**Background**
A hobby robotics club enters knock-down contests for small servo humanoids: radio-controlled robots that walk on two legs, fight and pick things up with two hands. The club writes its own motions, repairs the robot at the ringside and wants a robot built to order. It already owns a four-channel 40 MHz transmitter and chargers for 7.4 V lithium packs. The maker is a small prototype firm. It has machining, sheet-metal, printing and electronics benches, and suppliers for castings, mouldings, extrusions, forgings and coatings.

**Goals**
- 22 driven axes, so that it can sidestep, turn on the spot, punch and grip.
- Each axis gives 2.0 N m at peak and 375 degrees a second unloaded. Its structure bears that peak without lasting bend.
- Each hand holds 0.1 kg at full reach.
- It stands on one leg with the knee bent 30 degrees, within what its drives can hold steadily.
- One charge lasts a bout of five minutes.
- If power fails while it squats, it stays on its feet.

**Constraints**
- One robot a year.
- At most 400 mm tall, standing with arms down, and at most 3 kg with batteries.
- Each foot fits within 125 x 75 mm.
- Dry indoor use on a wooden ring. It falls often, from standing height, and its electronics must survive.
- One switch, within reach from above, stops all motion.
- Any drive can be changed at the event with hand tools and common consumables.
- It works with the club's transmitter and chargers.
- Parts and shop work together should stay under 6,000 euros.

The designer's answer:

**What the ring asks of the joints**

Six axes in each leg (yaw, roll and pitch at the hip, the knee, pitch and roll at the ankle) let the robot turn and sidestep with level soles. That leaves ten. A neck and a waist would use two of them and leave four for each arm. I would rather have five: shoulder pitch and roll, elbow, forearm twist and a moving finger against a fixed one. Head and waist stay rigid.

I set 2,140 g as my mass aim, but my tally by link comes to about 2,450 g, so I size on the heavier figure: 24 N. A hard landing I take as two body weights, 48 N.

Thigh and shin are 78 mm each. In the deep squat each leans 60 degrees, and the knee's lever is 78 x sin 60 = 67.5 mm. About 2.0 kg lies above the knees, so each knee holds 2.0 x 9.81 x 0.0675 / 2 = 0.66 N m. On one leg with the knee bent 30 degrees, it holds 2.2 x 9.81 x 0.020 = 0.43 N m. Hip roll is worse there: 2.0 x 9.81 x 0.031 = 0.6 N m, which an arm held out over the standing foot lowers. The arm, level with its load, asks 0.33 x 9.81 x 0.09 + 0.1 x 9.81 x 0.21 = 0.5 N m at the shoulder.

A standard-size metal-geared robot servo gives 2.0 N m at stall and 375 degrees a second from 7.4 V. I estimate 0.7 N m for steady use. The squatting knee leaves only 0.04 N m of that, so the supplier must confirm the figure before I order. I use one size throughout. It comes in three forms: ten with a flat bottom, eight with an idler shaft opposite the output, and four more with that shaft and one lug trimmed off, so that two stand end to end in each upper arm.

**Holding a servo from both sides**

A link carried on the output alone is simplest. In the leg, though, 48 N acting half a fork's width away, 23 mm, would put 1.1 N m of bending on the spline. So legs, elbows, shoulder roll and fingers get a fork: one cheek on the horn, the other on a flanged 10 x 15 x 4 ball bearing round the idler, or round a stub axle at the roll joints of hip and ankle. The same load then rests on two cheeks, about 24 N on each at a pitch joint, and the spline sees little bending. Output and idler measure 46.0 mm tip to tip, so a one-piece fork slips over with a small sideways shift. The bearing then goes in from outside, and a screwed cap keeps it there. Hip yaw, shoulder pitch and forearm twist do hang on their horns alone. That saves room, but the next joint at stall bends these outputs by up to 2.0 N m. Whether they bear it isn't shown; if the servo's data don't allow it, they need a second bearing.

At hip and ankle, pitch and roll could sit one above the other. That adds at least a case width, 20 mm, at each, and takes the robot from 352 to about 392 mm with the same feet under it. Instead the two servos stand at right angles in one unit, with their axes crossing.

These units limit the squat. Each reaches 36.9 mm from its axes. With the knee folded 122 degrees the axes are 2 x 78 x cos 61 = 75.6 mm apart, which leaves 1.9 mm with the torso upright, and about 0.8 mm with its forward lean of 7 degrees. The pieces that join the leg plates therefore lie in front of the units: thigh plates run forward to a web, with the knee below their line, and the ankle lies behind the shin's front edge.

**One sheet thickness, and where it needs help**

For one robot a year, moulds and dies are out. Milling is possible, but the hip yoke alone would start as a block of 72 x 52 x 25 mm, 250 g, to leave a thin shell. Printed nylon would need to be about 3.5 times as thick for the same bending stiffness, 4.2 mm. The legs now pass with 7.2 mm between opposing screw heads; nylon would leave 1.2 mm. So the frame is 5052-H32 sheet, 1.21 mm thick, laser-cut and folded. One thickness and one bend radius serve all folded pieces, which keeps programming and set-up cheap. Bearing seats are reamed, and holes that fit or lie by a bend are drilled in a jig afterwards.

Many free edges get 4.3 mm flanges. Where an open fold would twist under stall torque, I add laser-cut plate: a spine inside each hip yoke, a cross-shaped brace behind each knee mount, and a 4.76 mm brace between the shin plates. Each outer thigh plate carries its torque through two dowels 21 mm apart, 2.0 / 0.021 = 95 N on each. One sits in a slot along their line, so the spacing need not be exact.

Soles are milled from 5 mm ABS, with pockets in the tread. Head, neck and back guard are printed in PA12, since their shapes suit no sheet. Stub axles and bearing caps are turned.

**Current, leads and falls**

All 22 servos stalled draw 22 x 2.5 = 55 A. At steady torque it is 55 x 0.7 / 2.0 = 19 A, so a 2,200 mAh pack lasts 2.2 / 19 x 60 = 6.9 minutes. A 60 A fuse guards the pack, and the board splits the supply into two rails of eleven servos. A separate 360 mAh pack feeds the logic, so that a stalled servo cannot reset it. The stop switch stands behind the head and cuts both rails.

The board stands upright on the back, the handiest place for 30 plugs and the worst in a fall. Its printed guard clears it by 1.5 mm or more all round and leads the blow from four rubber bumpers into both side plates. I estimate 420 N for a landing on one corner.

Leads are tied on most of the links they pass and loop outside each joint between ties. In the squat the left forearm, rolled fully in, meets the leg's leads, so the motions must avoid that. Elsewhere the closest place is the left knee's lead at the ankle unit, about 0.6 mm by my estimate, so I sweep every joint by hand before closing the back.

**Building it, and opening it again**

Sheets get their clinch nuts and tapped plates on the bench. Each leg is built round its hip and ankle units, then the torso round its servos. Arms go on the shoulders, hip yokes on the yaw horns, and the legs into the yokes. Board, leads and packs come last. To change a servo I cut its ties, take off horn screws, cap and bearing, and slide the fork or the leg plate away. No joint is glued shut. The servo pack comes out by a ribbon behind the chest cover's four screws.

**Against the brief**

- Axes: met, 22.
- Torque and speed: met by the servo's rating at 16 axes; missed at the legs' six pitch joints, where cork drag leaves 2.0 - 0.1 = 1.9 N m and about 356 degrees a second. Those need a stronger, faster servo. Structure at 2.0 N m: to be tested. I estimate up to 136 MPa in the stiffened sheet against a yield of 193. At one edge of the hip and ankle frames, stall torque together with a hard landing may pass yield locally, so that edge needs a flange or a backing plate before release.
- 0.1 kg in the hand: to be tested; 0.5 N m at the shoulder, against my estimate of 0.7 for steady use.
- One leg, knee at 30 degrees: to be tested; about 0.6 N m at worst, against a steady torque of 0.7 that is itself an estimate. On one leg in the full squat the knee would need about 1.5 N m, so the motions must avoid that.
- Five minutes: to be tested; 6.9 on nominal capacity.
- Power loss in the squat: to be tested. Cork rings add about 0.1 N m of drag at the leg's pitch joints, the gears add theirs, and the hip sinks some 3 mm until it rests on the ankle. Whether the torso then tips needs a sum first.
- Height: met, 352 of 400 mm. Mass: met by tally, 2.45 of 3 kg, though over my own aim. Feet: met, 112 x 66.5 mm within 125 x 75.
- Falls: to be tested, once the guard and its screws are worked out for the 420 N. The frame is open, and dust can reach the bearings.
- Stop switch: met for all driven motion; the limp robot may then sink or fall. Whether the club takes that as stopped is still to be asked.
- Changing a drive: met, with new cable ties and thread lock; spares for the upper arms must have their lug trimmed off beforehand.
- Transmitter and chargers: met in band and voltage, with a four-channel 40 MHz receiver and two-cell packs on keyed connectors; the chargers may need adapter leads, and I don't yet know the transmitter's channel and modulation.
- Cost: not costed; parts and shop hours have yet to be added up against the 6,000 euros. One servo size, one folded sheet thickness and no moulds or dies serve it.

design.py (build123d, millimetres) builds the pieces and their assembly, and ends with product, the parts list, where each made piece names the folder of its shop programs. Its other words: bodies: what moves as one, the first standing still; joins: how the copies of a body hold; joints: a tree, each at 0 in the pose drawn; flexible: thin and springy; cables: drawn only; order: each copy with the way it comes from, and how far; show: about six seconds of the product at work; yearly: how many are made in a year; spec: the ratings, loads, sizes and flows of such a product; drives: what moves each axis; tools: tool points with their payload; balances: it walks, flies, swims or balances. Part 1 of 4:

FILE: design.py
"""A 22-axis servo biped for hobby contests, folded from 5052 sheet round standard-size robot servos."""
import math
from collections import defaultdict

from build123d import *


# Sheet
T = 1.21  # the stock nearest to 1.2
BEND_R = T
BEND = T + BEND_R  # from an outer corner to where the wall is flat
LIP = 4.3  # stiffening flanges
CORNER = 1  # radius of free corners
M2, M3 = 2, 3
M2_CLEAR, M25_CLEAR, M3_CLEAR = 2.4, 2.9, 3.4
CLINCH_HOLE, SMALL_CLINCH_HOLE, CLINCH_BITE = 4.2, 3.6, 0.1  # self-clinching nuts M2.5 and M3, and miniature ones M2
NUT_PLATE_T, LUG_PLATE, LUG_PLATE_NOTCH = 3.42, (16, 6), (5, 1.1)  # tapped plates behind the sheet
HORN_PLATE_D, HORN_PLATE_BORE, HORN_PLATE_SLOT, HORN_RING_FLATS = 19, 8.4, 6.4, 16.6
DOWEL_D, DOWEL_L, DOWEL_TIGHT, DOWEL_FREE = 2, 4, 1.98, 2.02  # ISO 2338 m6, in reamed holes
DOWEL_SLOT = (2.4, 2.04)  # for the second dowel of a pair: free along their line, and close across it
DIMPLE_D, DIMPLE_DEPTH, DIMPLE_PITCH = 2.4, 0.15, 5  # blind holes along a bend; the depth is without the drill's point
DIMPLE_POINT = DIMPLE_D / 2 / math.tan(math.radians(118 / 2))
GAP = 0.3  # between a servo case and the sheet beside it

# Servo, standard size: z along the output from the bottom of the case, the output end toward +y
CASE_L, CASE_W, CASE_H = 41, 20, 35.5
CASE_MID = 9.6  # from the output to the middle of the case
CASE_NEAR, CASE_FAR = CASE_L / 2 - CASE_MID, CASE_L / 2 + CASE_MID
CASE_STEP, CASE_SEAMS = 2, (5, 23.5)
CASE_SCREW_X, CASE_SCREW_Y, CASE_WELL_D, CASE_WELL = 7, 17.5, 3.4, 0.5  # about the middle of the case
COLLAR_D, COLLAR_Z = 13, 38
MOTOR_BOSS_D, MOTOR_BOSS_H, MOTOR_Y = 16, 1, -21
LUG_Z, LUG_T, LUG_W, LUG_SPAN = 26.5, 2.5, 18, 54.5
LUG_PITCH, LUG_ROW = 48, 10  # standard servo lug pattern
LUG_NEAR, LUG_FAR = LUG_PITCH / 2 - CASE_MID, LUG_PITCH / 2 + CASE_MID
LUG_ROWS, LUG_HOLES = (LUG_NEAR, -LUG_FAR), (-LUG_ROW / 2, LUG_ROW / 2)
TAB = 8.5  # half the width of a tab under a lug
GROMMET_W, GROMMET_OUT, GROMMET_Z = 4.4, 1.2, 2.6
SHAFT_D, SHAFT_Z = 7, (34, 38.2)
SPLINE_D, SPLINE_ROOT, SPLINE_TEETH, SPLINE_Z = 5.9, 5.3, 25, 41.5  # standard 25-tooth servo spline
SHAFT_THREAD, IDLER_THREAD, CASE_THREAD = 6, 6, (CASE_SEAMS[1], 31)  # the case screws bite in the upper case only

# The joint: one cheek on the horn, the other on a flanged bearing
HORN_CHEEK, IDLER_CHEEK = 42.9, -3.6  # inner faces, from the bottom of the case
SPAN = HORN_CHEEK - IDLER_CHEEK
MIDDLE = (HORN_CHEEK + IDLER_CHEEK) / 2
SLIP = 1.1  # sideways shift that lets a one-piece fork pass spline and idler
HORN_D, HORN_T, HUB_D, HUB_HOLE, HORN_SQUARE = 20, 2.6, 7.8, 8, 10
HORN_HOLES = [(x * HORN_SQUARE / 2, y * HORN_SQUARE / 2) for x in (-1, 1) for y in (-1, 1)]
SOCKET_DEPTH, SPLINE_PLAY, HORN_CHAMFER = 3.4, 0.01, 0.3
BEARING_BORE, BEARING_D, BEARING_W, BEARING_RIM, BEARING_RIM_T = 10, 15, 4, 16.5, 0.8  # F6700ZZ
BEARING_SPLIT, BALL_ROW = 12, (13, 1)
SEAT_D = 15.02  # reamed to a push fit; the horn locates the fork, and a cap on the axle keeps the bearing in
IDLER_D, IDLER_SHOULDER_D, IDLER_SHOULDER, IDLER_L = 9.97, 11.5, 1.2, 4.5
CAP_D, CAP_RIM, CAP_SPIGOT_D, CAP_SPIGOT, CAP_WELL_D = 11.2, 0.5, 9.9, 1.2, 6.5  # it leaves the bearing 0.1 of float
WAFER_D, WAFER_H, WAFER_L = 6, 0.8, 5
SPACER_D, SPACER_BORE, SPACER_T, SHIM = 12, 7.6, 1.5, (8, 14, 0.1)  # cork; shims set its squeeze to 0.1, for a drag of about 0.1 N m
THRUST_D, THRUST_BORE, THRUST_WELL, THRUST_EDGE, THRUST_PLAY = 18.6, 11.6, 15.5, 0.5, 0.1  # spacer behind an inner leg plate
END_R = 11  # round end of a link

# Skeleton
HIP_X, THIGH, SHIN, ANKLE_Z = 25, 78, 78, 40
SHOULDER_X, SHOULDER_Y, SHOULDER_Z = 91, 6, 119
SHOULDER_BACK = 8  # the arm's middle plane behind the shoulder pitch axis
UPPER_ARM, ELBOW_DEPTH = 60.4, 25

SQUAT, LEAN = 60, 7
ARM_POSE = {"left": dict(pitch=2, roll=15, elbow=22, twist=3, finger=3.5), "right": dict(pitch=54, roll=0, elbow=42.5, twist=-22, finger=19.5)}

# Cross unit of hip and ankle: x outward, y to the rear, the axes cross at the origin
PITCH_X, ROLL_Y = -15, 10.6  # bottoms of the two servos
PITCH_LUG, ROLL_LUG = PITCH_X + LUG_Z, ROLL_Y + LUG_Z
CROSS_TOP, CROSS_FRONT = 20.7, -12.5
CROSS_NOSE_R, CROSS_LIP_Y = 7, (-6, 32)
CROSS_HOLES = [((-6, 0), 10), ((0, 14), 10), ((1.3, 26.5), 8)]  # the servo plugs pass the first two, and the leads' tie the third
CROSS_BROW_HOLE = (5, 14.5)
CROSS_RELIEF, CROSS_SEAM = 1.2, 0.4  # the brow turns the corner, and meets the deck's tab under the pitch servo's lug
LINK_H, LINK_NOSE, LINK_NOSE_HOLE = 6.35, 9.5, 2.5
LINK_W, LINK_NOSE_T = 4.5, 2.5
FORK_FRONT, FORK_REAR = -16.3, ROLL_Y + HORN_CHEEK  # inner faces
STUB_L, STUB_SHOULDER = 4.7, 1.4
STUB_SPIGOT_D, STUB_HOLE, STUB_HEAD_D, STUB_HEAD = 5.97, 6, 7, 0.6  # riveted over in a reamed hole
LEG_IN, LEG_OUT, LEG_MID = PITCH_X + IDLER_CHEEK, PITCH_X + HORN_CHEEK, PITCH_X + MIDDLE

# Hip yoke and foot bracket
FORK_W, FORK_LIP_START = 25, 4
YOKE_H = 42
YOKE_FRONT_HOLES = [(15, 12), (29.5, 12)]
YOKE_REAR_HOLES = [(17, 10), (30, 10)]
SPINE_W, SPINE_Y, SPINE_HOLES = 19, (-9.5, FORK_REAR - 1.5), [(18, 10), (35, 10)]  # carries the roll torque inside the yoke
SPINE_SCREWS = [(x, FORK_REAR - 4.5) for x in (-6.5, 6.5)]
SOLE_T, SOLE_EDGE = 5, 0.4
FOOT_H = ANKLE_Z - SOLE_T
FOOT_FRONT_HOLES = [(14.5, 11), (24, 3.5)]
FOOT_REAR_HOLES, FOOT_WEB_HOLES = [(19, 11)], [(9, 11), (28, 11)]
SOLE_ROWS = (-6, 43)
SOLE_SCREWS = [(x, y) for x in LUG_HOLES for y in SOLE_ROWS]
SOLE_IN, SOLE_OUT, SOLE_TOE, SOLE_HEEL, SOLE_CUT_X, SOLE_CUT_Y, SOLE_R = -14.5, 52, -42, 70, 6.5, 22, 2
SOLE_HOLES, SOLE_HOLE_D = [(42, 21), (42, 36)], 2.5
SOLE_POCKETS = [(-4, 41, -37, -13), (-9, 46, 1, 16.5), (-9, 37, 20.5, 36), (-4, 36, 50, 65)]  # it stands on its rim and three ribs
SOLE_POCKET_DEPTH, SOLE_POCKET_R = SOLE_T / 2, 3.5
SINK_D = 6.8  # ISO 10642 M3

# Thigh: its plates run toward -y, and the knee lies below their line
THIGH_SET = 15
KNEE_Y, KNEE_Z = -THIGH * math.cos(math.radians(THIGH_SET)), -THIGH * math.sin(math.radians(THIGH_SET))
MOUNT_Y = KNEE_Y + CASE_W / 2 + 2 + T  # back of the knee mount, front of the web
THIGH_TOP, THIGH_FLANGE, WEB_LIP = 20, 10, 6
THIGH_HOLES = [((-25, 1.5), 8), ((-36, 2.5), 8), ((-47, 3.5), 8)]
THIGH_SCREWS = [(MOUNT_Y + 6.5, z) for z in (-1, 4.5, 10)]
THIGH_DOWELS, FLANGE_TOP = [(MOUNT_Y + 6.5, z) for z in (-6, 15)], 18
TIE_HOLES = [(-14.5, z) for z in (-3.5, 0.5, 4.5)]
THIGH_TIE = (-41.5, 11.5)
MOUNT_HALF, MOUNT_IN, MOUNT_HOLE, MOUNT_Z = 30.7, -7.5, 5, KNEE_Z + CASE_MID
BRACE_ROW, BRACE_RIM, BRACE_HALF, BRACE_ARM, BRACE_ARM_Z = 8, 3, 27, 20, (-END_R, -2)  # behind the web and the knee mount
MOUNT_LEVELS = [MOUNT_Z + z for z in (-24, 4, 24)]
MOUNT_SCREWS = [(x, z) for x in (-BRACE_ROW, 0) for z in MOUNT_LEVELS]  # from the middle of the web
BRACE_SCREWS = [(way * (BRACE_ARM - BRACE_RIM), sum(BRACE_ARM_Z) / 2) for way in (-1, 1)]

# Shin: its front edge stands upright, and the ankle lies behind and below the knee
SHIN_SET = 60
SHIN_ANKLE = (SHIN * math.sin(math.radians(SHIN_SET)), -SHIN * math.cos(math.radians(SHIN_SET)))
SHIN_LOW, SHIN_LIP_TOP, SHIN_CROOK, SHIN_CROOK_R = -44, 6, -22, 14
SHIN_LEAD_HOLE, SHIN_HOLES = ((1, -20), 9), [((16, -32), 11), ((32, -33), 10)]
SHIN_TIE, SHIN_END_HOLE = (46, -32.5), 7  # the outer plate has a tie where the inner has a hole
BAR_Z, BAR_FRONT, BAR_REAR, BAR_TAB, BAR_LIP = -38.5, -9.6, 7.5, 10, 7.5
STAY_T, STAY_ROOT, STAY_WING, STAY_R, STAY_RIM = 4.76, (-7, 3), 6, 3, 3  # the brace under the bar
STAY_SCREWS = {way: [(y, BAR_Z - STAY_T / 2) for y in row] for way, row in ((-1, (7.5, 24.5)), (1, (7.5, 24.5, 50)))}  # inner and outer wing
BAR_SCREWS = [(y, BAR_Z + 6.7) for y in (-4, 4)]

# Shoulder bracket: origin on the roll axis
SHOULDER_REACH, SHOULDER_HALF, SHOULDER_TIP, SHOULDER_CUT = 36, 14, 14, (10, 8)
SHOULDER_HOLES = [((-22.5, 3.5), 11), ((-28, -6), 6)]
CHEEK_TIP, CHEEK_R = 15, 2.5
SHOULDER_TAB, CHEEK_TIE = 11, (-14, 8.6)
SHOULDER_SCREWS = [(-SHOULDER_REACH + 7, z) for z in (-8.5, 0, 8.5)]

# Upper arm, elbow bracket and forearm
ARM_WALL = CASE_W / 2 + GAP + T
ARM_END = UPPER_ARM / 2 + LUG_SPAN / 2 - CASE_MID
ARM_HOLES, ARM_BACK_HOLE = [(z, 12) for z in (-24, -8, 8, 24)], 8
ARM_SCREWS = [(x, way * (UPPER_ARM / 2 - CASE_MID - CASE_SCREW_Y)) for way in (-1, 1) for x in (-CASE_SCREW_X, CASE_SCREW_X)]
GUIDE_HALF, GUIDE_X, GUIDE_Y, GUIDE_EAR, GUIDE_RIM = 6.2, 19.5, 31, -17, 3.5  # holds the leads clear of shoulder and elbow
ELBOW_R, ELBOW_OUT, ELBOW_KINK = 11.5, 15.5, -8
ELBOW_HOLES = [((7.5, -13), 8), ((-1.5, -17), 6.5), ((-7.5, -18.5), 2.5)]
TWIST_Z = -ELBOW_DEPTH - HORN_CHEEK  # bottom of the twist servo
FINGER_X, FINGER_Z = 2 * CASE_MID, TWIST_Z - 0.5 - CASE_W / 2
FINGER_Y = LUG_Z - CASE_W / 2  # bottom of the finger servo
PLATE_X = LUG_PITCH / 2 + 5.5  # outer face of a forearm plate, from the middle of the servos
PLATE_TOP, PLATE_LOW = TWIST_Z + LUG_Z, FINGER_Z - CASE_W / 2
PLATE_RIB = (PLATE_TOP - 4, TWIST_Z + 8)
PLATE_TIE, PLATE_HOLES = (0, PLATE_TOP - 11), [((0, PLATE_TOP - 22), 6)]

# Fingers
HAND_Y = FINGER_Y - MIDDLE
FIXED_HALF, FIXED_X = SPAN / 2 - 1.5, CASE_MID - PLATE_X - T
FIXED_TOP, FIXED_TIP, FIXED_FLAP, FIXED_FLAP_ANGLE = -68, -139, 14, 30
FIXED_EDGE = [(-3, FIXED_TOP), (2, -86), (1, -114), (-11, -133)]
FIXED_END = -135
FIXED_HOLES = [((-9, z), d) for z, d in ((-80, 10), (-90, 6), (-100, 10), (-110, 6), (-119, 8))]
FIXED_WEB_HOLES = [(z, 14) for z in (-100, -122)]
FIXED_ROW, FIXED_LEVELS = 7, (FINGER_Z - 7, FINGER_Z + 7)  # each hand takes the middle row and one beside it
FIXED_SCREWS = [(HAND_Y + y, z) for y in (0, FIXED_ROW) for z in FIXED_LEVELS]
FINGER_HALF, FINGER_BACK, FINGER_WEB, FINGER_L, FINGER_NOSE = 10.5, 8.5, 23, 60, 70
FINGER_FLAP, FINGER_FLAP_HALF, FINGER_FLAP_ANGLE = 14, 18.8, 45
FINGER_SHUT = 32.5  # inward from the line of the forearm
FINGER_HOLES = [((-1.5, -z), d) for z, d in ((14.5, 6), (25.5, 10), (37, 6), (48.5, 10))] + [((-3, -61), 8)]
FINGER_WEB_HOLES = [((y, -z), d) for y in (-10, 10) for z, d in ((30, 10), (41, 6), (51, 8))]

# Torso: origin between the hips
FRONT, BACK, TOP, SIDE_LOW = -30, 46, 133.5, 54
SHOULDER_SERVO_X = SHOULDER_X - SHOULDER_REACH - HORN_CHEEK
SIDE_X = SHOULDER_SERVO_X + LUG_Z  # outer face of a side plate
SIDE_FRONT, SIDE_FLANGE, BACK_FLANGE = -27, 14.5, 12.5
SIDE_HOLES = [((-13, 96), 14), ((2.5, 96), 6), ((1, 69), 12), ((18, 69), 12)]
LEAD_HOLE_AT, LEAD_HOLE, LEAD_BORE, LEAD_RIM_D, LEAD_RIM, LEAD_GROOVE = (23, 97.8), 16, 12, 21, 2, 1.5  # on the right, for the logic pack's plug
NOTCH_AT, NOTCH_W = SIDE_HOLES[0]  # on the left this hole is open to the front, for the servo pack's leads
EDGING_WALL, EDGING_LIP = 0.8, 2
TOP_SCREWS = [(31, -22), (31, 26)]
TOP_HOLES = [((x, 30), 12) for x in (-12, 12)]
BROW_Z, BROW_HOLES = 108, [((x, 119), 9) for x in (-18, 0, 18)]
YAW_Z = YOKE_H + HORN_CHEEK  # bottom of a hip yaw servo
PELVIS_Z, PELVIS_FRONT, PELVIS_REAR, PELVIS_APRON, PELVIS_TAB = YAW_Z - LUG_Z, -20, 43, 11.5, 9
PELVIS_SCREWS = [(y, PELVIS_Z + 5.5) for y in (-LUG_NEAR, 36)]
CHEST_Z, CHEST_TAB, CHEST_TAB_Z, CHEST_RETURN, CHEST_FLANGE, CHEST_FLANGE_Z = (52, 81), 14, 44, 8, 12.5, 58
CHEST_HOLES = [((-18, 67.5), 13), ((18, 67.5), 13), ((0, 63), 13), ((-6, 51), 3.5), ((6, 51), 3.5)]
CHEST_SCREWS = [(-22, 63), (-22, 75)]
TRAY_Z, TRAY_REAR, TRAY_TAB, TRAY_TAB_Y, TRAY_LIP = YAW_Z + 0.4 + T, 42, 8.5, ((-18.5, 6), (26.5, 34.7)), 7
TRAY_SCREWS = [(y, TRAY_Z - 5.5) for y in (-15, 31.8)]
STOP_X, STOP_H, STOP_RELIEF = (22.5, 33.5), 16, 1.5  # two tabs of the tray behind the servo pack
GUARD_Y, GUARD_OUT = SHOULDER_Y - 20, 6.5
COVER_HALF, COVER_Z, COVER_T, COVER_TOP_CUT, COVER_LOW_CUT = 45, (31, 130), 2, 5, (18, 23)
COVER_SCREWS = [(x, z) for x in (-27.5, 27.5) for z in (58.5, 124)]

# Head: origin on the top plate
HEAD_Y, HEAD_W, HEAD_D, HEAD_CUT, HEAD_WALL = -7, 60, 36, 7.5, 1.6
NECK_W, NECK_D, NECK_H, NECK_Y = 30, 22, 5, 3
HEAD_H, DOME_R, HEAD_SEAM = 22.5, 100, 0.4
VISOR_W, VISOR_Z, VISOR_BACK, VISOR_PLAY = 35, 12, -1, 0.2
HEAD_SCREW_X, NECK_SCREW_X, BOSS_D, PILOT_D, PILOT_DEPTH, WIRE_HOLE = 22.5, 9.5, 6, 1.75, 6.5, 6
BUSH_D, BUSH_L, BUSH_PLAY = 8, 2, 0.5  # guards the leads in the top plate
LED_Y, EYE_Y, EYE_D, EYE_CAP = -6, 11, 5.2, 9
EYE_Z, EYE_H, LAMP_STAND, LAMP_SLOT = HEAD_H + 0.3, 2.4, (9, 8, 3), (4, 9, 4.5)

# Electrics
BOARD_W, BOARD_H, BOARD_T, BOARD_R, BOARD_Z, STANDOFF = 80, 75, 1.6, 2, 85.5, 10
POST_X, POST_Z = 31.5, (64, 119)
BOARD_SCREWS = [(x, z) for x in (-POST_X, POST_X) for z in POST_Z]
BOARD_Y = BACK + STANDOFF
BOARD_FACE = BOARD_Y + BOARD_T
POST_AF, POST_THREAD, POST_STUD, POST_HOLE = 5.5, 4.5, 4, 7
CAGE_WALL, CAGE_DEPTH, CAGE_R, CAGE_GUSSET, BACK_COVER_T = 1.8, 41, 4, 7, 1.5  # the back guard stands clear of the board all round
CAGE_X, CAGE_Z = BOARD_W / 2 + 2 + CAGE_WALL, BOARD_H / 2 + 1.5 + CAGE_WALL  # its outer faces, from the middle of the board
CAGE_SCREW_Z, CAGE_FLOOR_HOLE = (73, 110), (26, 60.5, 120.5)
CAGE_NOTCH, CAGE_WINDOW = (63, 25, 8), (20, 49.5, 82)  # for the leads: at the sides (from y, half height, radius), and on top (half width, from y, to y)
COLUMN, COLUMN_Z, COLUMN_PILOT, COLUMN_PILOT_DEPTH = 7, 32.5, 2.3, 10
COLUMN_X = CAGE_X - CAGE_WALL + COLUMN / 2
COLUMNS = [(x, BOARD_Z + z) for x in (-COLUMN_X, COLUMN_X) for z in (-COLUMN_Z, COLUMN_Z)]
TONGUE_W, TONGUE_T, TONGUE_ENDS = 23, 3, (1, 21)  # carries the servo pack's connectors; its ends count along their line
BUMPER_D, BUMPER_TIP_D, BUMPER_H, BUMPER_HOLE, BUMPER_SINK, BUMPER_SEAT, BUMPER_WASHER = 15, 12.5, 10, 3.3, 6.8, 2.8, (8.4, 1)
BOARD_HOLE = 3.2
PIN_PITCH, PIN, HEADER_X, HEADER_Y, CHANNELS, HEADER_H, PIN_H = 2.54, 0.64, 29, 6, 12, 2.5, 6  # servo plugs, 2.54 mm pitch
PLUG_W, PLUG_T, PLUG_H, CONTACT_GRIP = 7.8, 2.4, 14, 0.02
SENSOR_HEADER_Y = 31
MODULE, MODULE_Y, STRIP_X, STRIP_PINS, STRIP_H = (40, 36, 1.6), HEADER_Y - PIN_PITCH / 2, 6.5 * PIN_PITCH, 13, 11
PROCESSOR, PROCESSOR_Y, MEMORY, MEMORY_Y = (14, 14, 1.4), 6, (18, 10, 1.2), -10
PACK_PADS, PACK_PAD_HOLE, TAP_PAD = [(-21, -32), (-30, -32)], 3.75, (-37, -33)
LOGIC_PADS, LOGIC_PAD_PITCH = (34.5, 25.5), 3
MODE_SWITCH_AT, MODE_WINDOW = (30, -31.5), (13, 11)  # a small driver sets it through the back cover, far from the servo pack's joints
SERVO_PACK, RIBBON_T = (70, 35, 19), 0.3
STRAP_W, STRAP_T, STRAP_SLOT = 16, 0.8, (17, 3.5)
PACK_FRONT = FRONT + 2 * STRAP_T + 0.1
PACK_REAR = PACK_FRONT + SERVO_PACK[1]
RIBBON_W, RIBBON_X, RIBBON_STUCK, RIBBON_TAIL, PACK_R = 15, -20, 25, 15, 3
CUSHION, CUSHION_SQUEEZE, CUSHION_Y = (10, 13, 3.2), 0.8, 1.5  # on the two stops, and on each side plate
STOP_Y = PACK_REAR + CUSHION[2] - CUSHION_SQUEEZE
LOGIC_PACK, LOGIC_PACK_Y = (42, 25, 12), 24
PAD_T, LOGIC_PAD, GYRO_PAD, RECEIVER_PAD = 1, (38, 23), (17, 6), (29, 9)
GYRO, GYRO_Y = (21, 8, 19), (-13, 8)
RECEIVER, RECEIVER_Y = (33, 11, 18), 37
STOP_SWITCH_Y, LOGIC_SWITCH_AT, SWITCH_HOLE_D = 25, (39, 75), 6.2  # behind the head, and on the right flank
SWITCH_CASE, SWITCH_BUSH_D, SWITCH_BUSH, SWITCH_LEVER, SWITCH_TAG, SWITCH_TAG_PITCH = (7.9, 13.2, 9.7), 6, 9, 10.5, 4.2, 4.7

# Leads
CORE, POWER_CORE, THIN_CORE = 1.3, 3.6, 0.9  # outside; 26, 14 and 28 AWG
POWER_AT, POWER_TILT = (30, 78), 15  # the servo pack's line on the left flank, under and inside the shoulder's sweep
PACK_CONNECTOR, PACK_POLES, TAP_CONNECTOR, CONNECTOR_TIE = (16, 8.2, 24), 7.2, (9, 5, 13), 6
PACK_FUSE, FUSE_AT, TAP_FUSE_L = (12, 8, 18), 27, 12
TAP_FUSE_D = PACK_FUSE[1] - POWER_CORE  # it lies on the minus lead, beside the main fuse
FUSE_BAR = PACK_FUSE[0] + TAP_FUSE_D
BOOT_D, BOOT_TIP_D, BOOT_H = 8, 5.5, 5  # over a solder joint of the servo pack
LOGIC_CONNECTOR, LOGIC_CONNECTOR_AT = (8, 4.5, 13), (-46.5, 42, 98)
GRIP_RIM_D, GRIP_RIM = 12, 1.5  # holds the left knee's lead in the shin
TIE_W, TIE_T, TIE_HEAD, TIE_BAR, TIE_SLOT = 2.5, 1, (3.6, 5, 4.7), 4, (3.2, 1.6)  # each goes through two slots, round the bar between them
CAGE_TIE_Y = {"arm": 58, "leg": 72, "logic": 57}
WRAP_T = 0.6
LEG_WRAP, LEG_WRAP_ENDS = dict(bore=6.8, band=5, pitch=7), [(68, 57, -1), (54, 70, 38)]  # on the torso
ARM_WRAP, ARM_WRAP_Z, ARM_WRAP_L = dict(bore=4.7, band=5, pitch=9), -73, 77  # on the upper arm
ARM_WRAP_D = ARM_WRAP["bore"] + 2 * WRAP_T
TIE_SPANS = {**{piece: (TIE_BAR, leads * CORE) for piece, leads in (("Lead tie", 1), ("Pair tie", 2), ("Bundle tie", 3), ("Cable tie", 5))},
             "Wrap tie": (ARM_WRAP_D, ARM_WRAP_D)}  # the bar's width, and the height of what lies on it

X, Y, Z = Vector(1, 0, 0), Vector(0, 1, 0), Vector(0, 0, 1)
UP = (Align.CENTER, Align.CENTER, Align.MIN)
DOWN = (Align.CENTER, Align.CENTER, Align.MAX)


# ---------------------------------------------------------------- sheet-metal features

def wall_x(x):
    """Sketch plane (y, z) of a wall that fills x to x + T."""
    return Plane.YZ.offset(x)


def wall_y(y):
    """Sketch plane (x, z) of a wall that fills y to y + T."""
    return Plane.XZ.offset(-y - T)


def wall_z(z):
    """Sketch plane (x, y) of a wall that fills z to z + T."""
    return Plane.XY.offset(z)


def patch(u0, u1, v0, v1, mode=Mode.ADD):
    """A rectangle between two pairs of sketch coordinates."""
    with Locations(((u0 + u1) / 2, (v0 + v1) / 2)):
        Rectangle(abs(u1 - u0), abs(v1 - v0), mode=mode)


def outline(*corners):
    """A polygon through corners given either way round."""
    area = sum(a[0] * b[1] - a[1] * b[0] for a, b in zip(corners, corners[1:] + corners[:1]))
    Polygon(*(corners if area > 0 else corners[::-1]), align=None)


def round_off(sketch, radius, *corners):
    """Rounds the sketch's corners at these places."""
    fillet([sketch.vertices().sort_by_distance((*corner, 0))[0] for corner in corners], radius)


def pierce(plane, holes):
    """Cuts holes, each (centre, diameter), through one wall."""
    with BuildSketch(plane) as cutters:
        for centre, d in holes:
            with Locations(centre):
                Circle(d / 2)
    extrude(cutters.sketch, amount=T, mode=Mode.SUBTRACT)


def tie_slots(plane, centre, turn=0, bar=TIE_BAR):
    """Two slots through one wall, for a tie round leads that run along the sketch's first axis, or turned from it."""
    with BuildSketch(plane) as cutters:
        with Locations(Pos(*centre) * Rot(0, 0, turn)):
            with GridLocations(0, bar + TIE_SLOT[1], 1, 2):
                RectangleRounded(*TIE_SLOT, 0.3)
    extrude(cutters.sketch, amount=T, mode=Mode.SUBTRACT)


def facing(origin, out, end):
    """A place with z along out and y along end."""
    return Plane(origin=origin, x_dir=end.cross(out), z_dir=out).location


def sized(d, centres):
    return [(centre, d) for centre in centres]


def both_sides(centres):
    return [(way * x, y) for x, y in centres for way in (-1, 1)]


def horn_seat(at=(0, 0)):
    """The hub's hole and the four screw holes of a horn."""
    return [(at, HUB_HOLE), *sized(M2_CLEAR, [(at[0] + u, at[1] + v) for u, v in HORN_HOLES])]


def bearing_seat(at=(0, 0)):
    return [(at, SEAT_D)]


def setback(angle):
    """From the outer corner of a bend to where its walls are flat."""
    return BEND * math.tan(math.radians(angle / 2))


def fold(start, end, old, new, length=0):
    """A bend along the outer corner start-end, between the walls that run away along old and new; with a length, the new wall too."""
    start, end = Vector(start), Vector(end)
    angle = 180 - old.get_angle(new)
    back, inside = setback(angle), (new - old * new.dot(old)).normalized()
    a, b = start + old * back, end + old * back
    revolve(Face(Wire.make_polygon([a, b, b + inside * T, a + inside * T])), Axis(a + inside * BEND, inside.cross(old)), angle)
    if length:
        tip = Face(Wire.make_polygon([start + new * back, end + new * back, end + new * length, start + new * length]))
        tip = tip.fillet_2d(CORNER, tip.vertices().sort_by(Axis(start, new))[-2:])
        extrude(tip, amount=T, dir=(old - new * old.dot(new)).normalized())


def dimples(start, end, out):
    """A row of blind holes on the outside of a square bend; start-end is its corner, and out halves the angle."""
    start, end, out = Vector(start), Vector(end), out.normalized()
    count, sunk = int((end - start).length / DIMPLE_PITCH), BEND * (math.sqrt(2) - 1) + DIMPLE_DEPTH
    floors = [(start + end) / 2 + (end - start).normalized() * DIMPLE_PITCH * (k - (count - 1) / 2) - out * sunk for k in range(count)]
    with BuildPart(mode=Mode.PRIVATE) as drill:
        with BuildSketch(Plane.XZ):
            outline((0, -DIMPLE_POINT), (DIMPLE_D / 2, 0), (DIMPLE_D / 2, T), (0, T))
        revolve(axis=Axis.Z)
    with Locations(*[Plane(origin=floor, x_dir=end - start, z_dir=out) for floor in floors]):
        add(drill.part, mode=Mode.SUBTRACT)


def dimpled_fold(start, end, old, new, length=0):
    fold(start, end, old, new, length)
    dimples(start, end, -old - new)


def other_hand(part):
    with BuildPart() as twin:
        add(mirror(part, about=Plane.YZ, mode=Mode.PRIVATE))
    return twin.part


# ---------------------------------------------------------------- bought pieces

def spline_points(play=0.0):
    """Corners of the 25-tooth serration, with a tooth on +y."""
    radii = [SPLINE_D / 2 + play, SPLINE_ROOT / 2 + play] * SPLINE_TEETH
    return [(-r * math.sin(k * math.pi / SPLINE_TEETH), r * math.cos(k * math.pi / SPLINE_TEETH)) for k, r in enumerate(radii)]


def servo_case(idler, far_lug):
    with BuildPart() as case:
        with BuildSketch():
            with Locations((0, -CASE_MID)):
                RectangleRounded(CASE_W, CASE_L, 2)
        extrude(amount=CASE_H - CASE_STEP)
        chamfer(case.edges().group_by(Axis.Z)[-1], 0.6)
        chamfer(case.edges().group_by(Axis.Z)[0], 0.9)
        with Locations(*[(x, y - CASE_MID) for x in (-CASE_SCREW_X, CASE_SCREW_X) for y in (-CASE_SCREW_Y, CASE_SCREW_Y)]):  # wells of the case screws
            Cylinder(CASE_WELL_D / 2, CASE_WELL, align=UP, mode=Mode.SUBTRACT)
        for z in CASE_SEAMS:  # between bottom, middle and upper case
            with BuildSketch(Plane.XY.offset(z)):
                with Locations((0, -CASE_MID)):
                    Rectangle(CASE_W + 1, CASE_L + 1)
                    RectangleRounded(CASE_W - 0.4, CASE_L - 0.4, 1.8, mode=Mode.SUBTRACT)
            extrude(amount=0.3, mode=Mode.SUBTRACT)
        with BuildSketch(Plane.XY.offset(CASE_H - CASE_STEP)):  # cover of the output gear
            Circle(LUG_W / 2)
            patch(-LUG_W / 2, LUG_W / 2, -CASE_MID, 0)
        extrude(amount=CASE_STEP)
        Cylinder(COLLAR_D / 2, COLLAR_Z, align=UP)
        with Locations((0, MOTOR_Y, CASE_H - CASE_STEP)):  # over the motor's pinion
            Cone(MOTOR_BOSS_D / 2, MOTOR_BOSS_D / 2 - MOTOR_BOSS_H, MOTOR_BOSS_H, align=UP)
        with BuildSketch(Plane.XY.offset(LUG_Z)) as lugs:
            with Locations((0, -CASE_MID)):
                RectangleRounded(LUG_W, LUG_SPAN, 2)
            with Locations(*[(x, y) for x in LUG_HOLES for y in (LUG_NEAR, -LUG_FAR)]):
                Circle(M3_CLEAR / 2, mode=Mode.SUBTRACT)
            if not far_lug:
                patch(-CASE_W, CASE_W, -LUG_SPAN, 0, Mode.SUBTRACT)
        extrude(amount=LUG_T)
        with Locations((0, CASE_NEAR, GROMMET_Z)):
            Box(GROMMET_W, 2 * GROMMET_OUT, GROMMET_W)
        with Locations((0, 0, SHAFT_Z[0])):
            Cylinder(SHAFT_D / 2 + 0.03, COLLAR_Z, align=UP, mode=Mode.SUBTRACT)
        if idler:
            Cylinder(IDLER_SHOULDER_D / 2, IDLER_SHOULDER, align=DOWN)
            Cylinder(IDLER_D / 2, IDLER_L, align=DOWN)
            chamfer(case.edges().group_by(Axis.Z)[0], 0.4)
            with Locations((0, 0, -IDLER_L)):
                Cylinder(M3 / 2, IDLER_THREAD, align=UP, mode=Mode.SUBTRACT)
        if not far_lug:
            with Locations(*[(x, -CASE_MID - CASE_SCREW_Y) for x in (-CASE_SCREW_X, CASE_SCREW_X)]):
                Cylinder(M2_CLEAR / 2, CASE_THREAD[0], align=UP, mode=Mode.SUBTRACT)
                Cylinder(M2 / 2, CASE_THREAD[1], align=UP, mode=Mode.SUBTRACT)
    return case.part


def make_idler_servo():
    return servo_case(idler=True, far_lug=True)


def make_flat_servo():
    return servo_case(idler=False, far_lug=True)


def make_arm_servo():
    """Its far lug is trimmed off, so that two stand end to end; the frame's screws take the place of its two far case screws."""
    return servo_case(idler=True, far_lug=False)


def make_servo_output():
    with BuildPart() as output:
        with Locations((0, 0, SHAFT_Z[0])):
            Cylinder(SHAFT_D / 2, SHAFT_Z[1] - SHAFT_Z[0], align=UP)
        with BuildSketch(Plane.XY.offset(SHAFT_Z[1])):
            outline(*spline_points())
        extrude(amount=SPLINE_Z - SHAFT_Z[1])
        with BuildSketch(Plane.XZ):  # lead-in for the horn
            tip = SPLINE_ROOT / 2 - 0.1
            outline((tip, SPLINE_Z), (tip + 1, SPLINE_Z), (tip + 1, SPLINE_Z - 1))
        revolve(axis=Axis.Z, mode=Mode.SUBTRACT)
        with Locations((0, 0, SPLINE_Z)):
            Cylinder(M3 / 2, SHAFT_THREAD, align=DOWN, mode=Mode.SUBTRACT)
    return output.part


def make_bearing_outer():
    """The flange lies under z = 0."""
    with BuildPart() as ring:
        Cylinder(BEARING_D / 2, BEARING_W - BEARING_RIM_T, align=UP)
        chamfer(ring.edges().group_by(Axis.Z)[-1], 0.3)
        Cylinder(BEARING_RIM / 2, BEARING_RIM_T, align=DOWN)
        Cylinder(BEARING_SPLIT / 2 + 0.05, 2 * BEARING_W, mode=Mode.SUBTRACT)
        with Locations((0, 0, BEARING_W / 2 - BEARING_RIM_T)):
            Cylinder(BALL_ROW[0] / 2 + 0.05, BALL_ROW[1] + 0.04, mode=Mode.SUBTRACT)
    return ring.part


def make_bearing_inner():
    with BuildPart() as ring:
        with Locations((0, 0, BEARING_W / 2 - BEARING_RIM_T)):
            Cylinder(BEARING_SPLIT / 2, BEARING_W)
            Cylinder(BALL_ROW[0] / 2, BALL_ROW[1])
            Cylinder(BEARING_BORE / 2, BEARING_W, mode=Mode.SUBTRACT)
    return ring.part


def pan_screw(d, length, head_d, head_h):
    """ISO 7045, with its cross recess."""
    with BuildPart() as screw:
        with BuildSketch(Plane.XZ):
            outline((0, -length), (0.38 * d, -length), (d / 2, 0.12 * d - length), (d / 2, 0), (head_d / 2, 0), (head_d / 2, 0.45 * head_h), (0.3 * head_d, head_h), (0, head_h))
        revolve(axis=Axis.Z)
        with BuildSketch(Plane.XY.offset(head_h)):
            Rectangle(0.5 * head_d, 0.2 * d)
            Rectangle(0.2 * d, 0.5 * head_d)
        extrude(amount=-0.6 * head_h, mode=Mode.SUBTRACT)
    return screw.part


def make_screw_m2(length):
    return pan_screw(M2, length, 4, 1.6)


def make_screw_m25(length):
    return pan_screw(2.5, length, 5, 2.1)


def make_screw_m3(length):
    return pan_screw(M3, length, 5.6, 2.4)


def make_wafer_screw():
    return pan_screw(M3, WAFER_L, WAFER_D, WAFER_H)


def make_small_clinch_nut():
    """Miniature self-clinching nut M2: its knurled shank bites into the sheet, and it wants 2.8 from an edge."""
    with BuildPart() as nut:
        Cylinder(4.1 / 2, 1.6, align=UP)
        Cylinder((SMALL_CLINCH_HOLE + CLINCH_BITE) / 2, 0.8, align=DOWN)
        Hole(M2 / 2)
    return nut.part


def make_clinch_nut(d):
    with BuildPart() as nut:
        Cylinder(6.3 / 2, 1.5, align=UP)
        Cylinder(CLINCH_HOLE / 2, 0.9, align=DOWN)
        Cylinder(d / 2, 4, mode=Mode.SUBTRACT)
    return nut.part


def make_dowel():
    with BuildPart() as dowel:
        Cylinder(DOWEL_D / 2, DOWEL_L, align=UP)
        chamfer(dowel.edges().filter_by(GeomType.CIRCLE), 0.2)
    return dowel.part


def make_shim():
    """DIN 988."""
    with BuildPart() as shim:
        Cylinder(SHIM[1] / 2, SHIM[2], align=UP)
        Hole(SHIM[0] / 2)
    return shim.part


def make_tapping_screw():
    with BuildPart() as screw:
        with BuildSketch(Plane.XZ):
            outline((0, -6.5), (0.2, -6.5), (1.1, -4.74), (1.1, 0), (2.1, 0), (2.1, 1), (1.4, 1.83), (0, 1.83))
        revolve(axis=Axis.Z)
    return screw.part


def make_bumper_screw():
    """Tapping screw 2.9 x 13."""
    with BuildPart() as screw:
        with BuildSketch(Plane.XZ):
            outline((0, -13), (0.3, -13), (1.45, -10.68), (1.45, 0), (2.75, 0), (2.75, 1.39), (1.8, 2.41), (0, 2.41))
        revolve(axis=Axis.Z)
    return screw.part


def make_sole_screw():
    """ISO 10642 M3 x 10."""
    with BuildPart() as screw:
        with BuildSketch(Plane.XZ):
            outline((0, -10), (1.2, -10), (M3 / 2, -9.7), (M3 / 2, -1.86), (3.36, 0), (0, 0))
        revolve(axis=Axis.Z)
        with BuildSketch():
            RegularPolygon(1, 6, major_radius=False)
        extrude(amount=-1.2, mode=Mode.SUBTRACT)
    return screw.part


def make_standoff(height, stud):
    with BuildPart() as standoff:
        with BuildSketch():
            RegularPolygon(POST_AF / 2, 6, major_radius=False)
        extrude(amount=height)
        Cylinder(M3 / 2, stud, align=DOWN)
        with Locations((0, 0, height)):
            Cylinder(M3 / 2, POST_THREAD, align=DOWN, mode=Mode.SUBTRACT)
    return standoff.part


def make_lead_grommet():
    """The middle of its groove lies on z = 0."""
    with BuildPart() as grommet:
        with Locations(*[(0, 0, way * (LEAD_GROOVE + LEAD_RIM) / 2) for way in (-1, 1)]):
            Cylinder(LEAD_RIM_D / 2, LEAD_RIM)
        fillet(grommet.edges().filter_by(GeomType.CIRCLE), 0.4 * LEAD_RIM)
        Cylinder(LEAD_HOLE / 2, LEAD_GROOVE)
        Cylinder(LEAD_BORE / 2, LEAD_RIM_D, mode=Mode.SUBTRACT)
    return grommet.part


def make_lead_grip():
    """Split grommet that grips a flat servo lead; the middle of its groove lies on z = 0."""
    with BuildPart() as grip:
        with Locations(*[(0, 0, way * (T + GRIP_RIM) / 2) for way in (-1, 1)]):
            Cylinder(GRIP_RIM_D / 2, GRIP_RIM)
        fillet(grip.edges().filter_by(GeomType.CIRCLE), 0.4 * GRIP_RIM)
        Cylinder(SHIN_LEAD_HOLE[1] / 2, T)
        with BuildSketch():
            SlotOverall(3 * CORE, CORE)
        extrude(amount=GRIP_RIM_D, both=True, mode=Mode.SUBTRACT)
    return grip.part


def make_terminal_boot():
    with BuildPart() as boot:
        Cone(BOOT_D / 2, BOOT_TIP_D / 2, BOOT_H, align=UP)
        Hole(POWER_CORE / 2)
    return boot.part


def make_tap_fuse():
    with BuildPart() as fuse:
        Cylinder(TAP_FUSE_D / 2, TAP_FUSE_L)
        chamfer(fuse.edges().filter_by(GeomType.CIRCLE), 1)
    return fuse.part


def make_edging():
    """Rubber edge strip, laid round the notch in the left flank; the middle of the sheet lies on x = 0."""
    def notch(plane, width):
        with BuildSketch(plane, mode=Mode.PRIVATE) as shape:
            Circle(width / 2)
            patch(SIDE_FRONT - NOTCH_AT[0], 0, -width / 2, width / 2)
        return shape.sketch

    with BuildPart() as edging:
        extrude(notch(Plane.YZ, NOTCH_W + 2 * EDGING_LIP), amount=T / 2 + EDGING_WALL, both=True)
        extrude(notch(Plane.YZ, NOTCH_W + 2 * EDGING_LIP), amount=T / 2, both=True, mode=Mode.SUBTRACT)
        extrude(notch(Plane.YZ, NOTCH_W), amount=T / 2, both=True)
        extrude(notch(Plane.YZ, NOTCH_W - 2 * EDGING_WALL), amount=2 * T, both=True, mode=Mode.SUBTRACT)
    return edging.part


def make_bumper():
    """Screw-on rubber foot; it hangs under z = 0."""
    with BuildPart() as bumper:
        Cone(BUMPER_TIP_D / 2, BUMPER_D / 2, BUMPER_H, align=DOWN)
        fillet(bumper.edges().group_by(Axis.Z)[0], 1.1)
        with Locations(Location((0, 0, -BUMPER_H), (180, 0, 0))):
            CounterBoreHole(BUMPER_HOLE / 2, BUMPER_SINK / 2, BUMPER_H - BUMPER_SEAT)
        add(make_bumper_washer(), mode=Mode.SUBTRACT)
    return bumper.part


def make_bumper_washer():
    with BuildPart(mode=Mode.PRIVATE) as washer:
        with Locations((0, 0, -BUMPER_SEAT)):
            Cylinder(BUMPER_WASHER[0] / 2, BUMPER_WASHER[1], align=UP)
            Hole(BUMPER_HOLE / 2)
    return washer.part


def make_pull_ribbon():
    """Stuck on top of the servo pack, with its free tail down the front; the origin lies on the pack's upper front edge."""
    with BuildPart() as ribbon:
        with BuildSketch(Plane.YZ) as side:
            patch(-RIBBON_T, RIBBON_STUCK, -RIBBON_TAIL, RIBBON_T)
            round_off(side, PACK_R + RIBBON_T, (-RIBBON_T, RIBBON_T))
            with Locations((SERVO_PACK[1] / 2, -SERVO_PACK[2])):
                RectangleRounded(SERVO_PACK[1], 2 * SERVO_PACK[2], PACK_R, mode=Mode.SUBTRACT)
        extrude(amount=RIBBON_W / 2, both=True)
    return ribbon.part


def make_pack_strap():
    """Round the servo pack and the tray, with its ends lapped at the front; the origin lies on the pack's lower front edge."""
    depth, height = SERVO_PACK[1:]
    with BuildPart() as strap:
        with BuildSketch(Plane.YZ, mode=Mode.PRIVATE) as held:
            patch(0, depth, -T, height)
            round_off(held, PACK_R, (0, height), (depth, height))
            round_off(held, CORNER, (0, -T), (depth, -T))
        extrude(offset(held.sketch, STRAP_T, mode=Mode.PRIVATE), amount=STRAP_W / 2, both=True)
        with Locations((0, -STRAP_T, (height - PACK_R) / 2)):
            Box(STRAP_W, 2 * STRAP_T, height - PACK_R)
        extrude(held.sketch, amount=STRAP_W, both=True, mode=Mode.SUBTRACT)
    return strap.part


def make_cable_tie(width, bar, height, crown=()):
    """Drawn tight round a bar under y = 0 and what lies on it along z; crown is the width and height of something more on top."""
    half = [(width / 2, -bar), (width / 2, height), *([(crown[0] / 2, height + crown[1])] if crown else [])]
    with BuildPart() as tie:
        with BuildSketch(mode=Mode.PRIVATE) as held:
            outline(*half, *[(-x, y) for x, y in half[::-1]])
        extrude(offset(held.sketch, TIE_T, mode=Mode.PRIVATE), amount=TIE_W / 2, both=True)
        with Locations(((width + TIE_HEAD[0]) / 2, GAP + TIE_HEAD[1] / 2)):
            Box(*TIE_HEAD)
            with Locations((TIE_T, 0)):  # the pawl's window
                Box(TIE_HEAD[0], TIE_T, TIE_W, mode=Mode.SUBTRACT)
        extrude(held.sketch, amount=TIE_HEAD[2], both=True, mode=Mode.SUBTRACT)
    return tie.part


def make_lead_tie(piece):
    width, height = TIE_SPANS[piece]
    return make_cable_tie(width, T, height)


def make_block(size, radius):
    """A pack or a cased module, standing on z = 0."""
    with BuildPart() as block:
        Box(*size, align=UP)
        fillet(block.edges().filter_by(Axis.X), radius)
    return block.part


def make_pad(size):
    with BuildPart() as pad:
        Box(*size, PAD_T, align=UP)
    return pad.part


def make_switch():
    """Miniature toggle switch: the case lies behind z = 0."""
    with BuildPart() as switch:
        Box(*SWITCH_CASE, align=DOWN)
        Cylinder(SWITCH_BUSH_D / 2, SWITCH_BUSH, align=UP)
        with Locations(*[(0, way * SWITCH_TAG_PITCH / 2, -SWITCH_CASE[2]) for way in (-1, 1)]):
            Box(2, 0.8, SWITCH_TAG, align=DOWN)
        with Locations(Location((0, 0, SWITCH_BUSH - 2), (-7, 0, 0))):
            Cone(1, 1.3, SWITCH_LEVER + 2, align=UP)
    return switch.part


def make_switch_nut():
    with BuildPart() as nut:
        with BuildSketch():
            RegularPolygon(4, 6, major_radius=False)
            Circle(SWITCH_BUSH_D / 2, mode=Mode.SUBTRACT)
        extrude(amount=2)
    return nut.part


def make_header():
    """Twelve servo sockets of three pins."""
    with BuildPart() as header:
        Box(3 * PIN_PITCH, CHANNELS * PIN_PITCH, HEADER_H, align=UP)
        with BuildSketch(Plane.XY.offset(HEADER_H)):
            with GridLocations(PIN_PITCH, PIN_PITCH, 3, CHANNELS):
                Rectangle(PIN, PIN)
        extrude(amount=PIN_H)
    return header.part


def make_plug():
    with BuildPart() as plug:
        Box(PLUG_W, PLUG_T, PLUG_H, align=UP)
        chamfer(plug.edges().filter_by(Axis.Z).group_by(Axis.Y)[-1], 0.5)  # the bevels mark its way round
        with GridLocations(PIN_PITCH, 0, 3, 1):
            Box(PIN - CONTACT_GRIP, PIN - CONTACT_GRIP, PIN_H + 0.5, align=UP, mode=Mode.SUBTRACT)
    return plug.part


def make_slab(size):
    """A bought board, chip, socket strip or foam block, standing on z = 0."""
    with BuildPart() as slab:
        Box(*size, align=UP)
    return slab.part


def make_connector(size):
    """A plug in its socket, in the run of a lead along z."""
    with BuildPart() as connector:
        Box(*size)
        chamfer(connector.edges().filter_by(Axis.Z).group_by(Axis.X)[-1], 1.5)  # keyed
        with BuildSketch():
            Rectangle(size[0], size[1])
            Rectangle(size[0] - 1, size[1] - 1, mode=Mode.SUBTRACT)
        extrude(amount=0.4, mode=Mode.SUBTRACT)
    return connector.part


def make_spiral_wrap(length, bore, band, pitch):
    with BuildPart() as wrap:
        with BuildLine() as turns:
            Helix(pitch, length - band, bore / 2)
        with BuildSketch(Plane.XZ):
            patch(bore / 2, bore / 2 + WRAP_T, 0, band)
        sweep(path=turns.line, is_frenet=True)
    return wrap.part


def make_led():
    with BuildPart() as led:
        Cylinder(2.9, 1, align=UP)
        Cylinder(2.5, 8.6, align=UP)
        fillet(led.edges().group_by(Axis.Z)[-1], 2.4)
        Box(3, 0.5, 4, align=DOWN)
    return led.part


def make_photoresistor():
    with BuildPart() as cell:
        Cylinder(EYE_D / 2 - 0.05, EYE_H, align=DOWN)
        with Locations((0, 0, -EYE_H)):
            Box(3.4, 0.5, 4, align=DOWN)
    return cell.part


# ---------------------------------------------------------------- joint pieces; the two horns are bought

def spline_socket():
    """The hub's serration, and the centre screw's hole."""
    with BuildSketch(Plane.XY.offset(SHAFT_Z[1])) as teeth:
        outline(*spline_points(SPLINE_PLAY))
    extrude(teeth.sketch, amount=SOCKET_DEPTH, mode=Mode.SUBTRACT)
    with Locations((0, 0, SHAFT_Z[1])):
        Cylinder(M3_CLEAR / 2, HORN_D, align=UP, mode=Mode.SUBTRACT)

def make_horn():
    """Goes on from outside: its hub passes through the cheek."""
    with BuildPart() as horn:
        with Locations((0, 0, SHAFT_Z[1])):
            Cylinder(HUB_D / 2, HORN_CHEEK + T - SHAFT_Z[1], align=UP)
        with Locations((0, 0, HORN_CHEEK + T)):
            Cylinder(HORN_D / 2, HORN_T, align=UP)
        chamfer(horn.edges().group_by(Axis.Z)[0] + horn.edges().group_by(Axis.Z)[-1], HORN_CHAMFER)
        spline_socket()
        with Locations(*[(x, y, HORN_CHEEK) for x, y in HORN_HOLES]):
            Cylinder(M2_CLEAR / 2, HORN_D, align=UP, mode=Mode.SUBTRACT)
    return horn.part


def make_horn_cap():
    with BuildPart() as cap:
        Cylinder(HORN_D / 2, T, align=UP)
        pierce(wall_z(0), [((0, 0), M3_CLEAR), *sized(M2_CLEAR, HORN_HOLES)])
    return cap.part


def make_horn_nut_plate():
    """Takes the horn's screws inside the cheek of a fork; its slot, toward +y, slides over the spline."""
    with BuildPart() as plate:
        with BuildSketch():
            Circle(HORN_PLATE_D / 2)
            Circle(HORN_PLATE_BORE / 2, mode=Mode.SUBTRACT)
            patch(-HORN_PLATE_SLOT / 2, HORN_PLATE_SLOT / 2, 0, HORN_PLATE_D, Mode.SUBTRACT)
            with Locations(*HORN_HOLES):
                Circle(M2 / 2, mode=Mode.SUBTRACT)
        extrude(amount=NUT_PLATE_T)
    return plate.part


def make_horn_nut_ring():
    """Takes the horn's screws inside a leg plate, and backs the friction spacer; its flats clear the shin's flange."""
    with BuildPart() as ring:
        with BuildSketch():
            Circle(HORN_PLATE_D / 2)
            Rectangle(HORN_RING_FLATS, HORN_RING_FLATS, mode=Mode.INTERSECT)
            Circle(HUB_HOLE / 2, mode=Mode.SUBTRACT)
            with Locations(*HORN_HOLES):
                Circle(M2 / 2, mode=Mode.SUBTRACT)
        extrude(amount=NUT_PLATE_T)
    return ring.part


def make_lug_nut_plate():
    """Takes the two screws of a servo lug, or two of a sole; its notch, toward -y, lets the lead's grommet pass."""
    with BuildPart() as plate:
        with BuildSketch():
            RectangleRounded(*LUG_PLATE, CORNER)
            with Locations((0, -LUG_PLATE[1] / 2)):
                RectangleRounded(LUG_PLATE_NOTCH[0], 2 * LUG_PLATE_NOTCH[1], 0.4, mode=Mode.SUBTRACT)
            with GridLocations(LUG_ROW, 0, 2, 1):
                Circle(M3 / 2, mode=Mode.SUBTRACT)
        extrude(amount=NUT_PLATE_T)
    return plate.part


def make_short_horn():
    """Lies inside the bracket, which its pilot centres."""
    with BuildPart() as horn:
        with Locations((0, 0, SHAFT_Z[1])):
            Cylinder(HUB_D / 2, HORN_CHEEK + T - SHAFT_Z[1], align=UP)
        chamfer(horn.edges().group_by(Axis.Z)[-1], HORN_CHAMFER)
        with Locations((0, 0, HORN_CHEEK)):
            Cylinder(HORN_D / 2, HORN_T, align=DOWN)
        spline_socket()
        with Locations(*[(x, y, HORN_CHEEK) for x, y in HORN_HOLES]):
            Cylinder(M2 / 2, HORN_T, align=DOWN, mode=Mode.SUBTRACT)
    return horn.part


def make_friction_spacer():
    """Sits snug on the horn's hub, and rubs on the servo's collar."""
    with BuildPart() as spacer:
        with BuildSketch():
            Circle(SPACER_D / 2)
            Circle(SPACER_BORE / 2, mode=Mode.SUBTRACT)
        extrude(amount=SPACER_T)
    return spacer.part


def stub_blank(spigot):
    with BuildPart() as stub:
        Cylinder(IDLER_SHOULDER_D / 2, STUB_SHOULDER, align=UP)
        Cylinder(IDLER_D / 2, STUB_L, align=UP)
        chamfer(stub.edges().group_by(Axis.Z)[-1], HORN_CHAMFER)
        Cylinder(STUB_SPIGOT_D / 2, spigot, align=DOWN)
        Hole(M3 / 2)
    return stub.part


def make_stub_axle():
    """As it is riveted into the cross frame."""
    with BuildPart() as stub:
        add(stub_blank(T))
        with Locations((0, 0, -T)):
            Cylinder(STUB_HEAD_D / 2, STUB_HEAD, align=DOWN)
        Hole(M3 / 2)
    return stub.part


def make_bearing_cap():
    """Its spigot seats on the end of an idler or a stub axle, at z = 0."""
    with BuildPart() as cap:
        Cylinder(CAP_SPIGOT_D / 2, CAP_SPIGOT, align=UP)
        chamfer(cap.edges().group_by(Axis.Z)[0], HORN_CHAMFER)
        with Locations((0, 0, CAP_SPIGOT)):
            Cylinder(CAP_D / 2, CAP_RIM, align=UP)
        with Locations((0, 0, CAP_SPIGOT + CAP_RIM)):
            CounterBoreHole(M3_CLEAR / 2, CAP_WELL_D / 2, WAFER_H)
    return cap.part


def make_bearing_spacer():
    """Lies on an idler's shoulder and round its bearing, and keeps the inner leg plate out against the bearing's flange."""
    length = -IDLER_CHEEK - 2 * THRUST_PLAY
    with BuildPart() as spacer:
        Cylinder(THRUST_D / 2, length, align=UP)
        chamfer(spacer.edges().group_by(Axis.Z)[-1], THRUST_EDGE)
        with Locations((0, 0, length)):
            CounterBoreHole(THRUST_BORE / 2, THRUST_WELL / 2, length + THRUST_PLAY - IDLER_SHOULDER)
    return spacer.part


# ---------------------------------------------------------------- legs

def make_cross_frame_a():
    """Joins the pitch and the roll servo at their output ends, and carries the stub axle on a nose whose brow takes the front lug screw."""
    tab, edge, top = CROSS_TOP - CASE_NEAR - GAP, PITCH_LUG - BEND, CROSS_TOP - BEND
    brow, throat, seam = CROSS_TOP - tab, edge - CROSS_NOSE_R, CROSS_SEAM / 2
    with BuildPart() as frame:
        with BuildSketch(wall_z(CROSS_TOP - T)):
            patch(PITCH_X + BEND, edge, CROSS_FRONT + BEND, ROLL_LUG - BEND)
            patch(edge - CROSS_RELIEF, edge, CROSS_FRONT, seam - CROSS_RELIEF, Mode.SUBTRACT)
            with Locations((edge, seam - CROSS_RELIEF)):
                Circle(CROSS_RELIEF, mode=Mode.SUBTRACT)
        extrude(amount=T)
        pierce(wall_z(CROSS_TOP - T), CROSS_HOLES)
        fold((PITCH_LUG, seam, CROSS_TOP), (PITCH_LUG, TAB, CROSS_TOP), -X, -Z, tab)
        fold((-TAB, ROLL_LUG, CROSS_TOP), (TAB, ROLL_LUG, CROSS_TOP), -Y, -Z, tab)
        pierce(wall_y(ROLL_LUG - T), sized(M3_CLEAR, [(x, LUG_NEAR) for x in LUG_HOLES]))
        fold((PITCH_X, CROSS_LIP_Y[0], CROSS_TOP), (PITCH_X, CROSS_LIP_Y[1], CROSS_TOP), X, -Z, LIP)
        fold((-CROSS_NOSE_R, CROSS_FRONT, CROSS_TOP), (edge - CROSS_RELIEF, CROSS_FRONT, CROSS_TOP), Y, -Z)
        with BuildSketch(wall_y(CROSS_FRONT)):
            patch(-CROSS_NOSE_R, CROSS_NOSE_R, 0, top)
            patch(0, edge, brow - throat, top)
            Circle(CROSS_NOSE_R)
            with Locations((edge, brow - throat)):
                Circle(throat, mode=Mode.SUBTRACT)
            with Locations((edge - CROSS_RELIEF / 2, top)):
                Circle(CROSS_RELIEF / 2, mode=Mode.SUBTRACT)
        extrude(amount=T)
        pierce(wall_y(CROSS_FRONT), [((0, 0), STUB_HOLE), (CROSS_BROW_HOLE, LINK_NOSE_HOLE)])
        fold((PITCH_LUG, CROSS_FRONT, brow), (PITCH_LUG, CROSS_FRONT, top), -X, Y, -CROSS_FRONT - seam)
        pierce(wall_x(PITCH_LUG - T), sized(M3_CLEAR, [(y, LUG_NEAR) for y in LUG_HOLES]))
    return frame.part


def make_cross_frame_b():
    return other_hand(make_cross_frame_a())


def make_cross_link():
    """Ties the far lugs of the two servos, and takes their screws."""
    with BuildPart() as link:
        with BuildSketch() as plan:
            patch(PITCH_LUG - LINK_W, PITCH_LUG, CROSS_FRONT, ROLL_LUG)
            patch(-LUG_W / 2, PITCH_LUG, ROLL_LUG - LINK_W, ROLL_LUG)
            patch(PITCH_LUG - LINK_NOSE, PITCH_LUG, CROSS_FRONT, CROSS_FRONT + LINK_NOSE_T)
            round_off(plan, BEND, (PITCH_LUG, CROSS_FRONT), (PITCH_LUG, ROLL_LUG))
        extrude(amount=LINK_H / 2, both=True)
        for at, along, d, length in link_holes():
            with Locations(Plane(origin=at, z_dir=along)):
                Cylinder(d / 2, length, align=UP, mode=Mode.SUBTRACT)
    return link.part


def link_holes():
    """Each hole in the cross link's edges: mouth, direction, diameter, length."""
    return [*[(Vector(PITCH_LUG, y, 0), -X, M3, LINK_W) for y in LUG_HOLES], *[(Vector(x, ROLL_LUG, 0), -Y, M3, LINK_W) for x in LUG_HOLES],
            (Vector(PITCH_LUG - LINK_NOSE + LINK_NOSE_HOLE, CROSS_FRONT, 0), Y, LINK_NOSE_HOLE, LINK_NOSE_T)]


def roll_fork(height, front_holes, rear_holes, web_holes):
    """A fork with flanged edges about the roll axis: the bearing in front, the horn behind."""
    half, flat, front, rear = FORK_W / 2, FORK_W / 2 - BEND, FORK_FRONT - T, FORK_REAR + T
    with BuildPart() as fork:
        with BuildSketch(wall_z(height - T)):
            patch(-flat, flat, front + BEND, rear - BEND)
        extrude(amount=T)
        pierce(wall_z(height - T), web_holes)
        for x, inward in ((-half, X), (half, -X)):
            fold((x, front + BEND + 1, height), (x, rear - BEND - 1, height), inward, -Z, LIP)
        for y, plane, way, seat, holes in ((front, wall_y(front), Y, bearing_seat(), front_holes), (rear, wall_y(FORK_REAR), -Y, horn_seat(), rear_holes)):
            fold((-flat, y, height), (flat, y, height), way, -Z)
            with BuildSketch(plane):
                patch(-flat, flat, 0, height - BEND)
                Circle(flat)
            extrude(amount=T)
            pierce(plane, seat + [((0, z), d) for z, d in holes])
            for x, inward in ((-half, X), (half, -X)):
                fold((x, y, FORK_LIP_START), (x, y, height - LIP - 0.7), inward, way, LIP)
    return fork.part


def make_hip_yoke():
    with BuildPart() as yoke:
        add(roll_fork(YOKE_H, YOKE_FRONT_HOLES, YOKE_REAR_HOLES, horn_seat() + sized(M2_CLEAR, SPINE_SCREWS)))
        for way in (-1, 1):
            dimples((way * FORK_W / 2, FORK_FRONT + BEND, YOKE_H), (way * FORK_W / 2, FORK_REAR - BEND, YOKE_H), way * X + Z)
    return yoke.part


def make_yoke_spine():
    """Lies between the yoke's lips, from the yaw horn to the cheek of the roll horn."""
    with BuildPart() as spine:
        with BuildSketch() as plan:
            patch(-SPINE_W / 2, SPINE_W / 2, *SPINE_Y)
            fillet(plan.vertices(), CORNER)
            for centre, d in horn_seat() + sized(M2, SPINE_SCREWS) + [((0, y), d) for y, d in SPINE_HOLES]:
                with Locations(centre):
                    Circle(d / 2, mode=Mode.SUBTRACT)
        extrude(amount=NUT_PLATE_T)
    return spine.part


def make_foot_bracket():
    return roll_fork(FOOT_H, FOOT_FRONT_HOLES, FOOT_REAR_HOLES, sized(M3_CLEAR, SOLE_SCREWS) + [((0, y), d) for y, d in FOOT_WEB_HOLES])
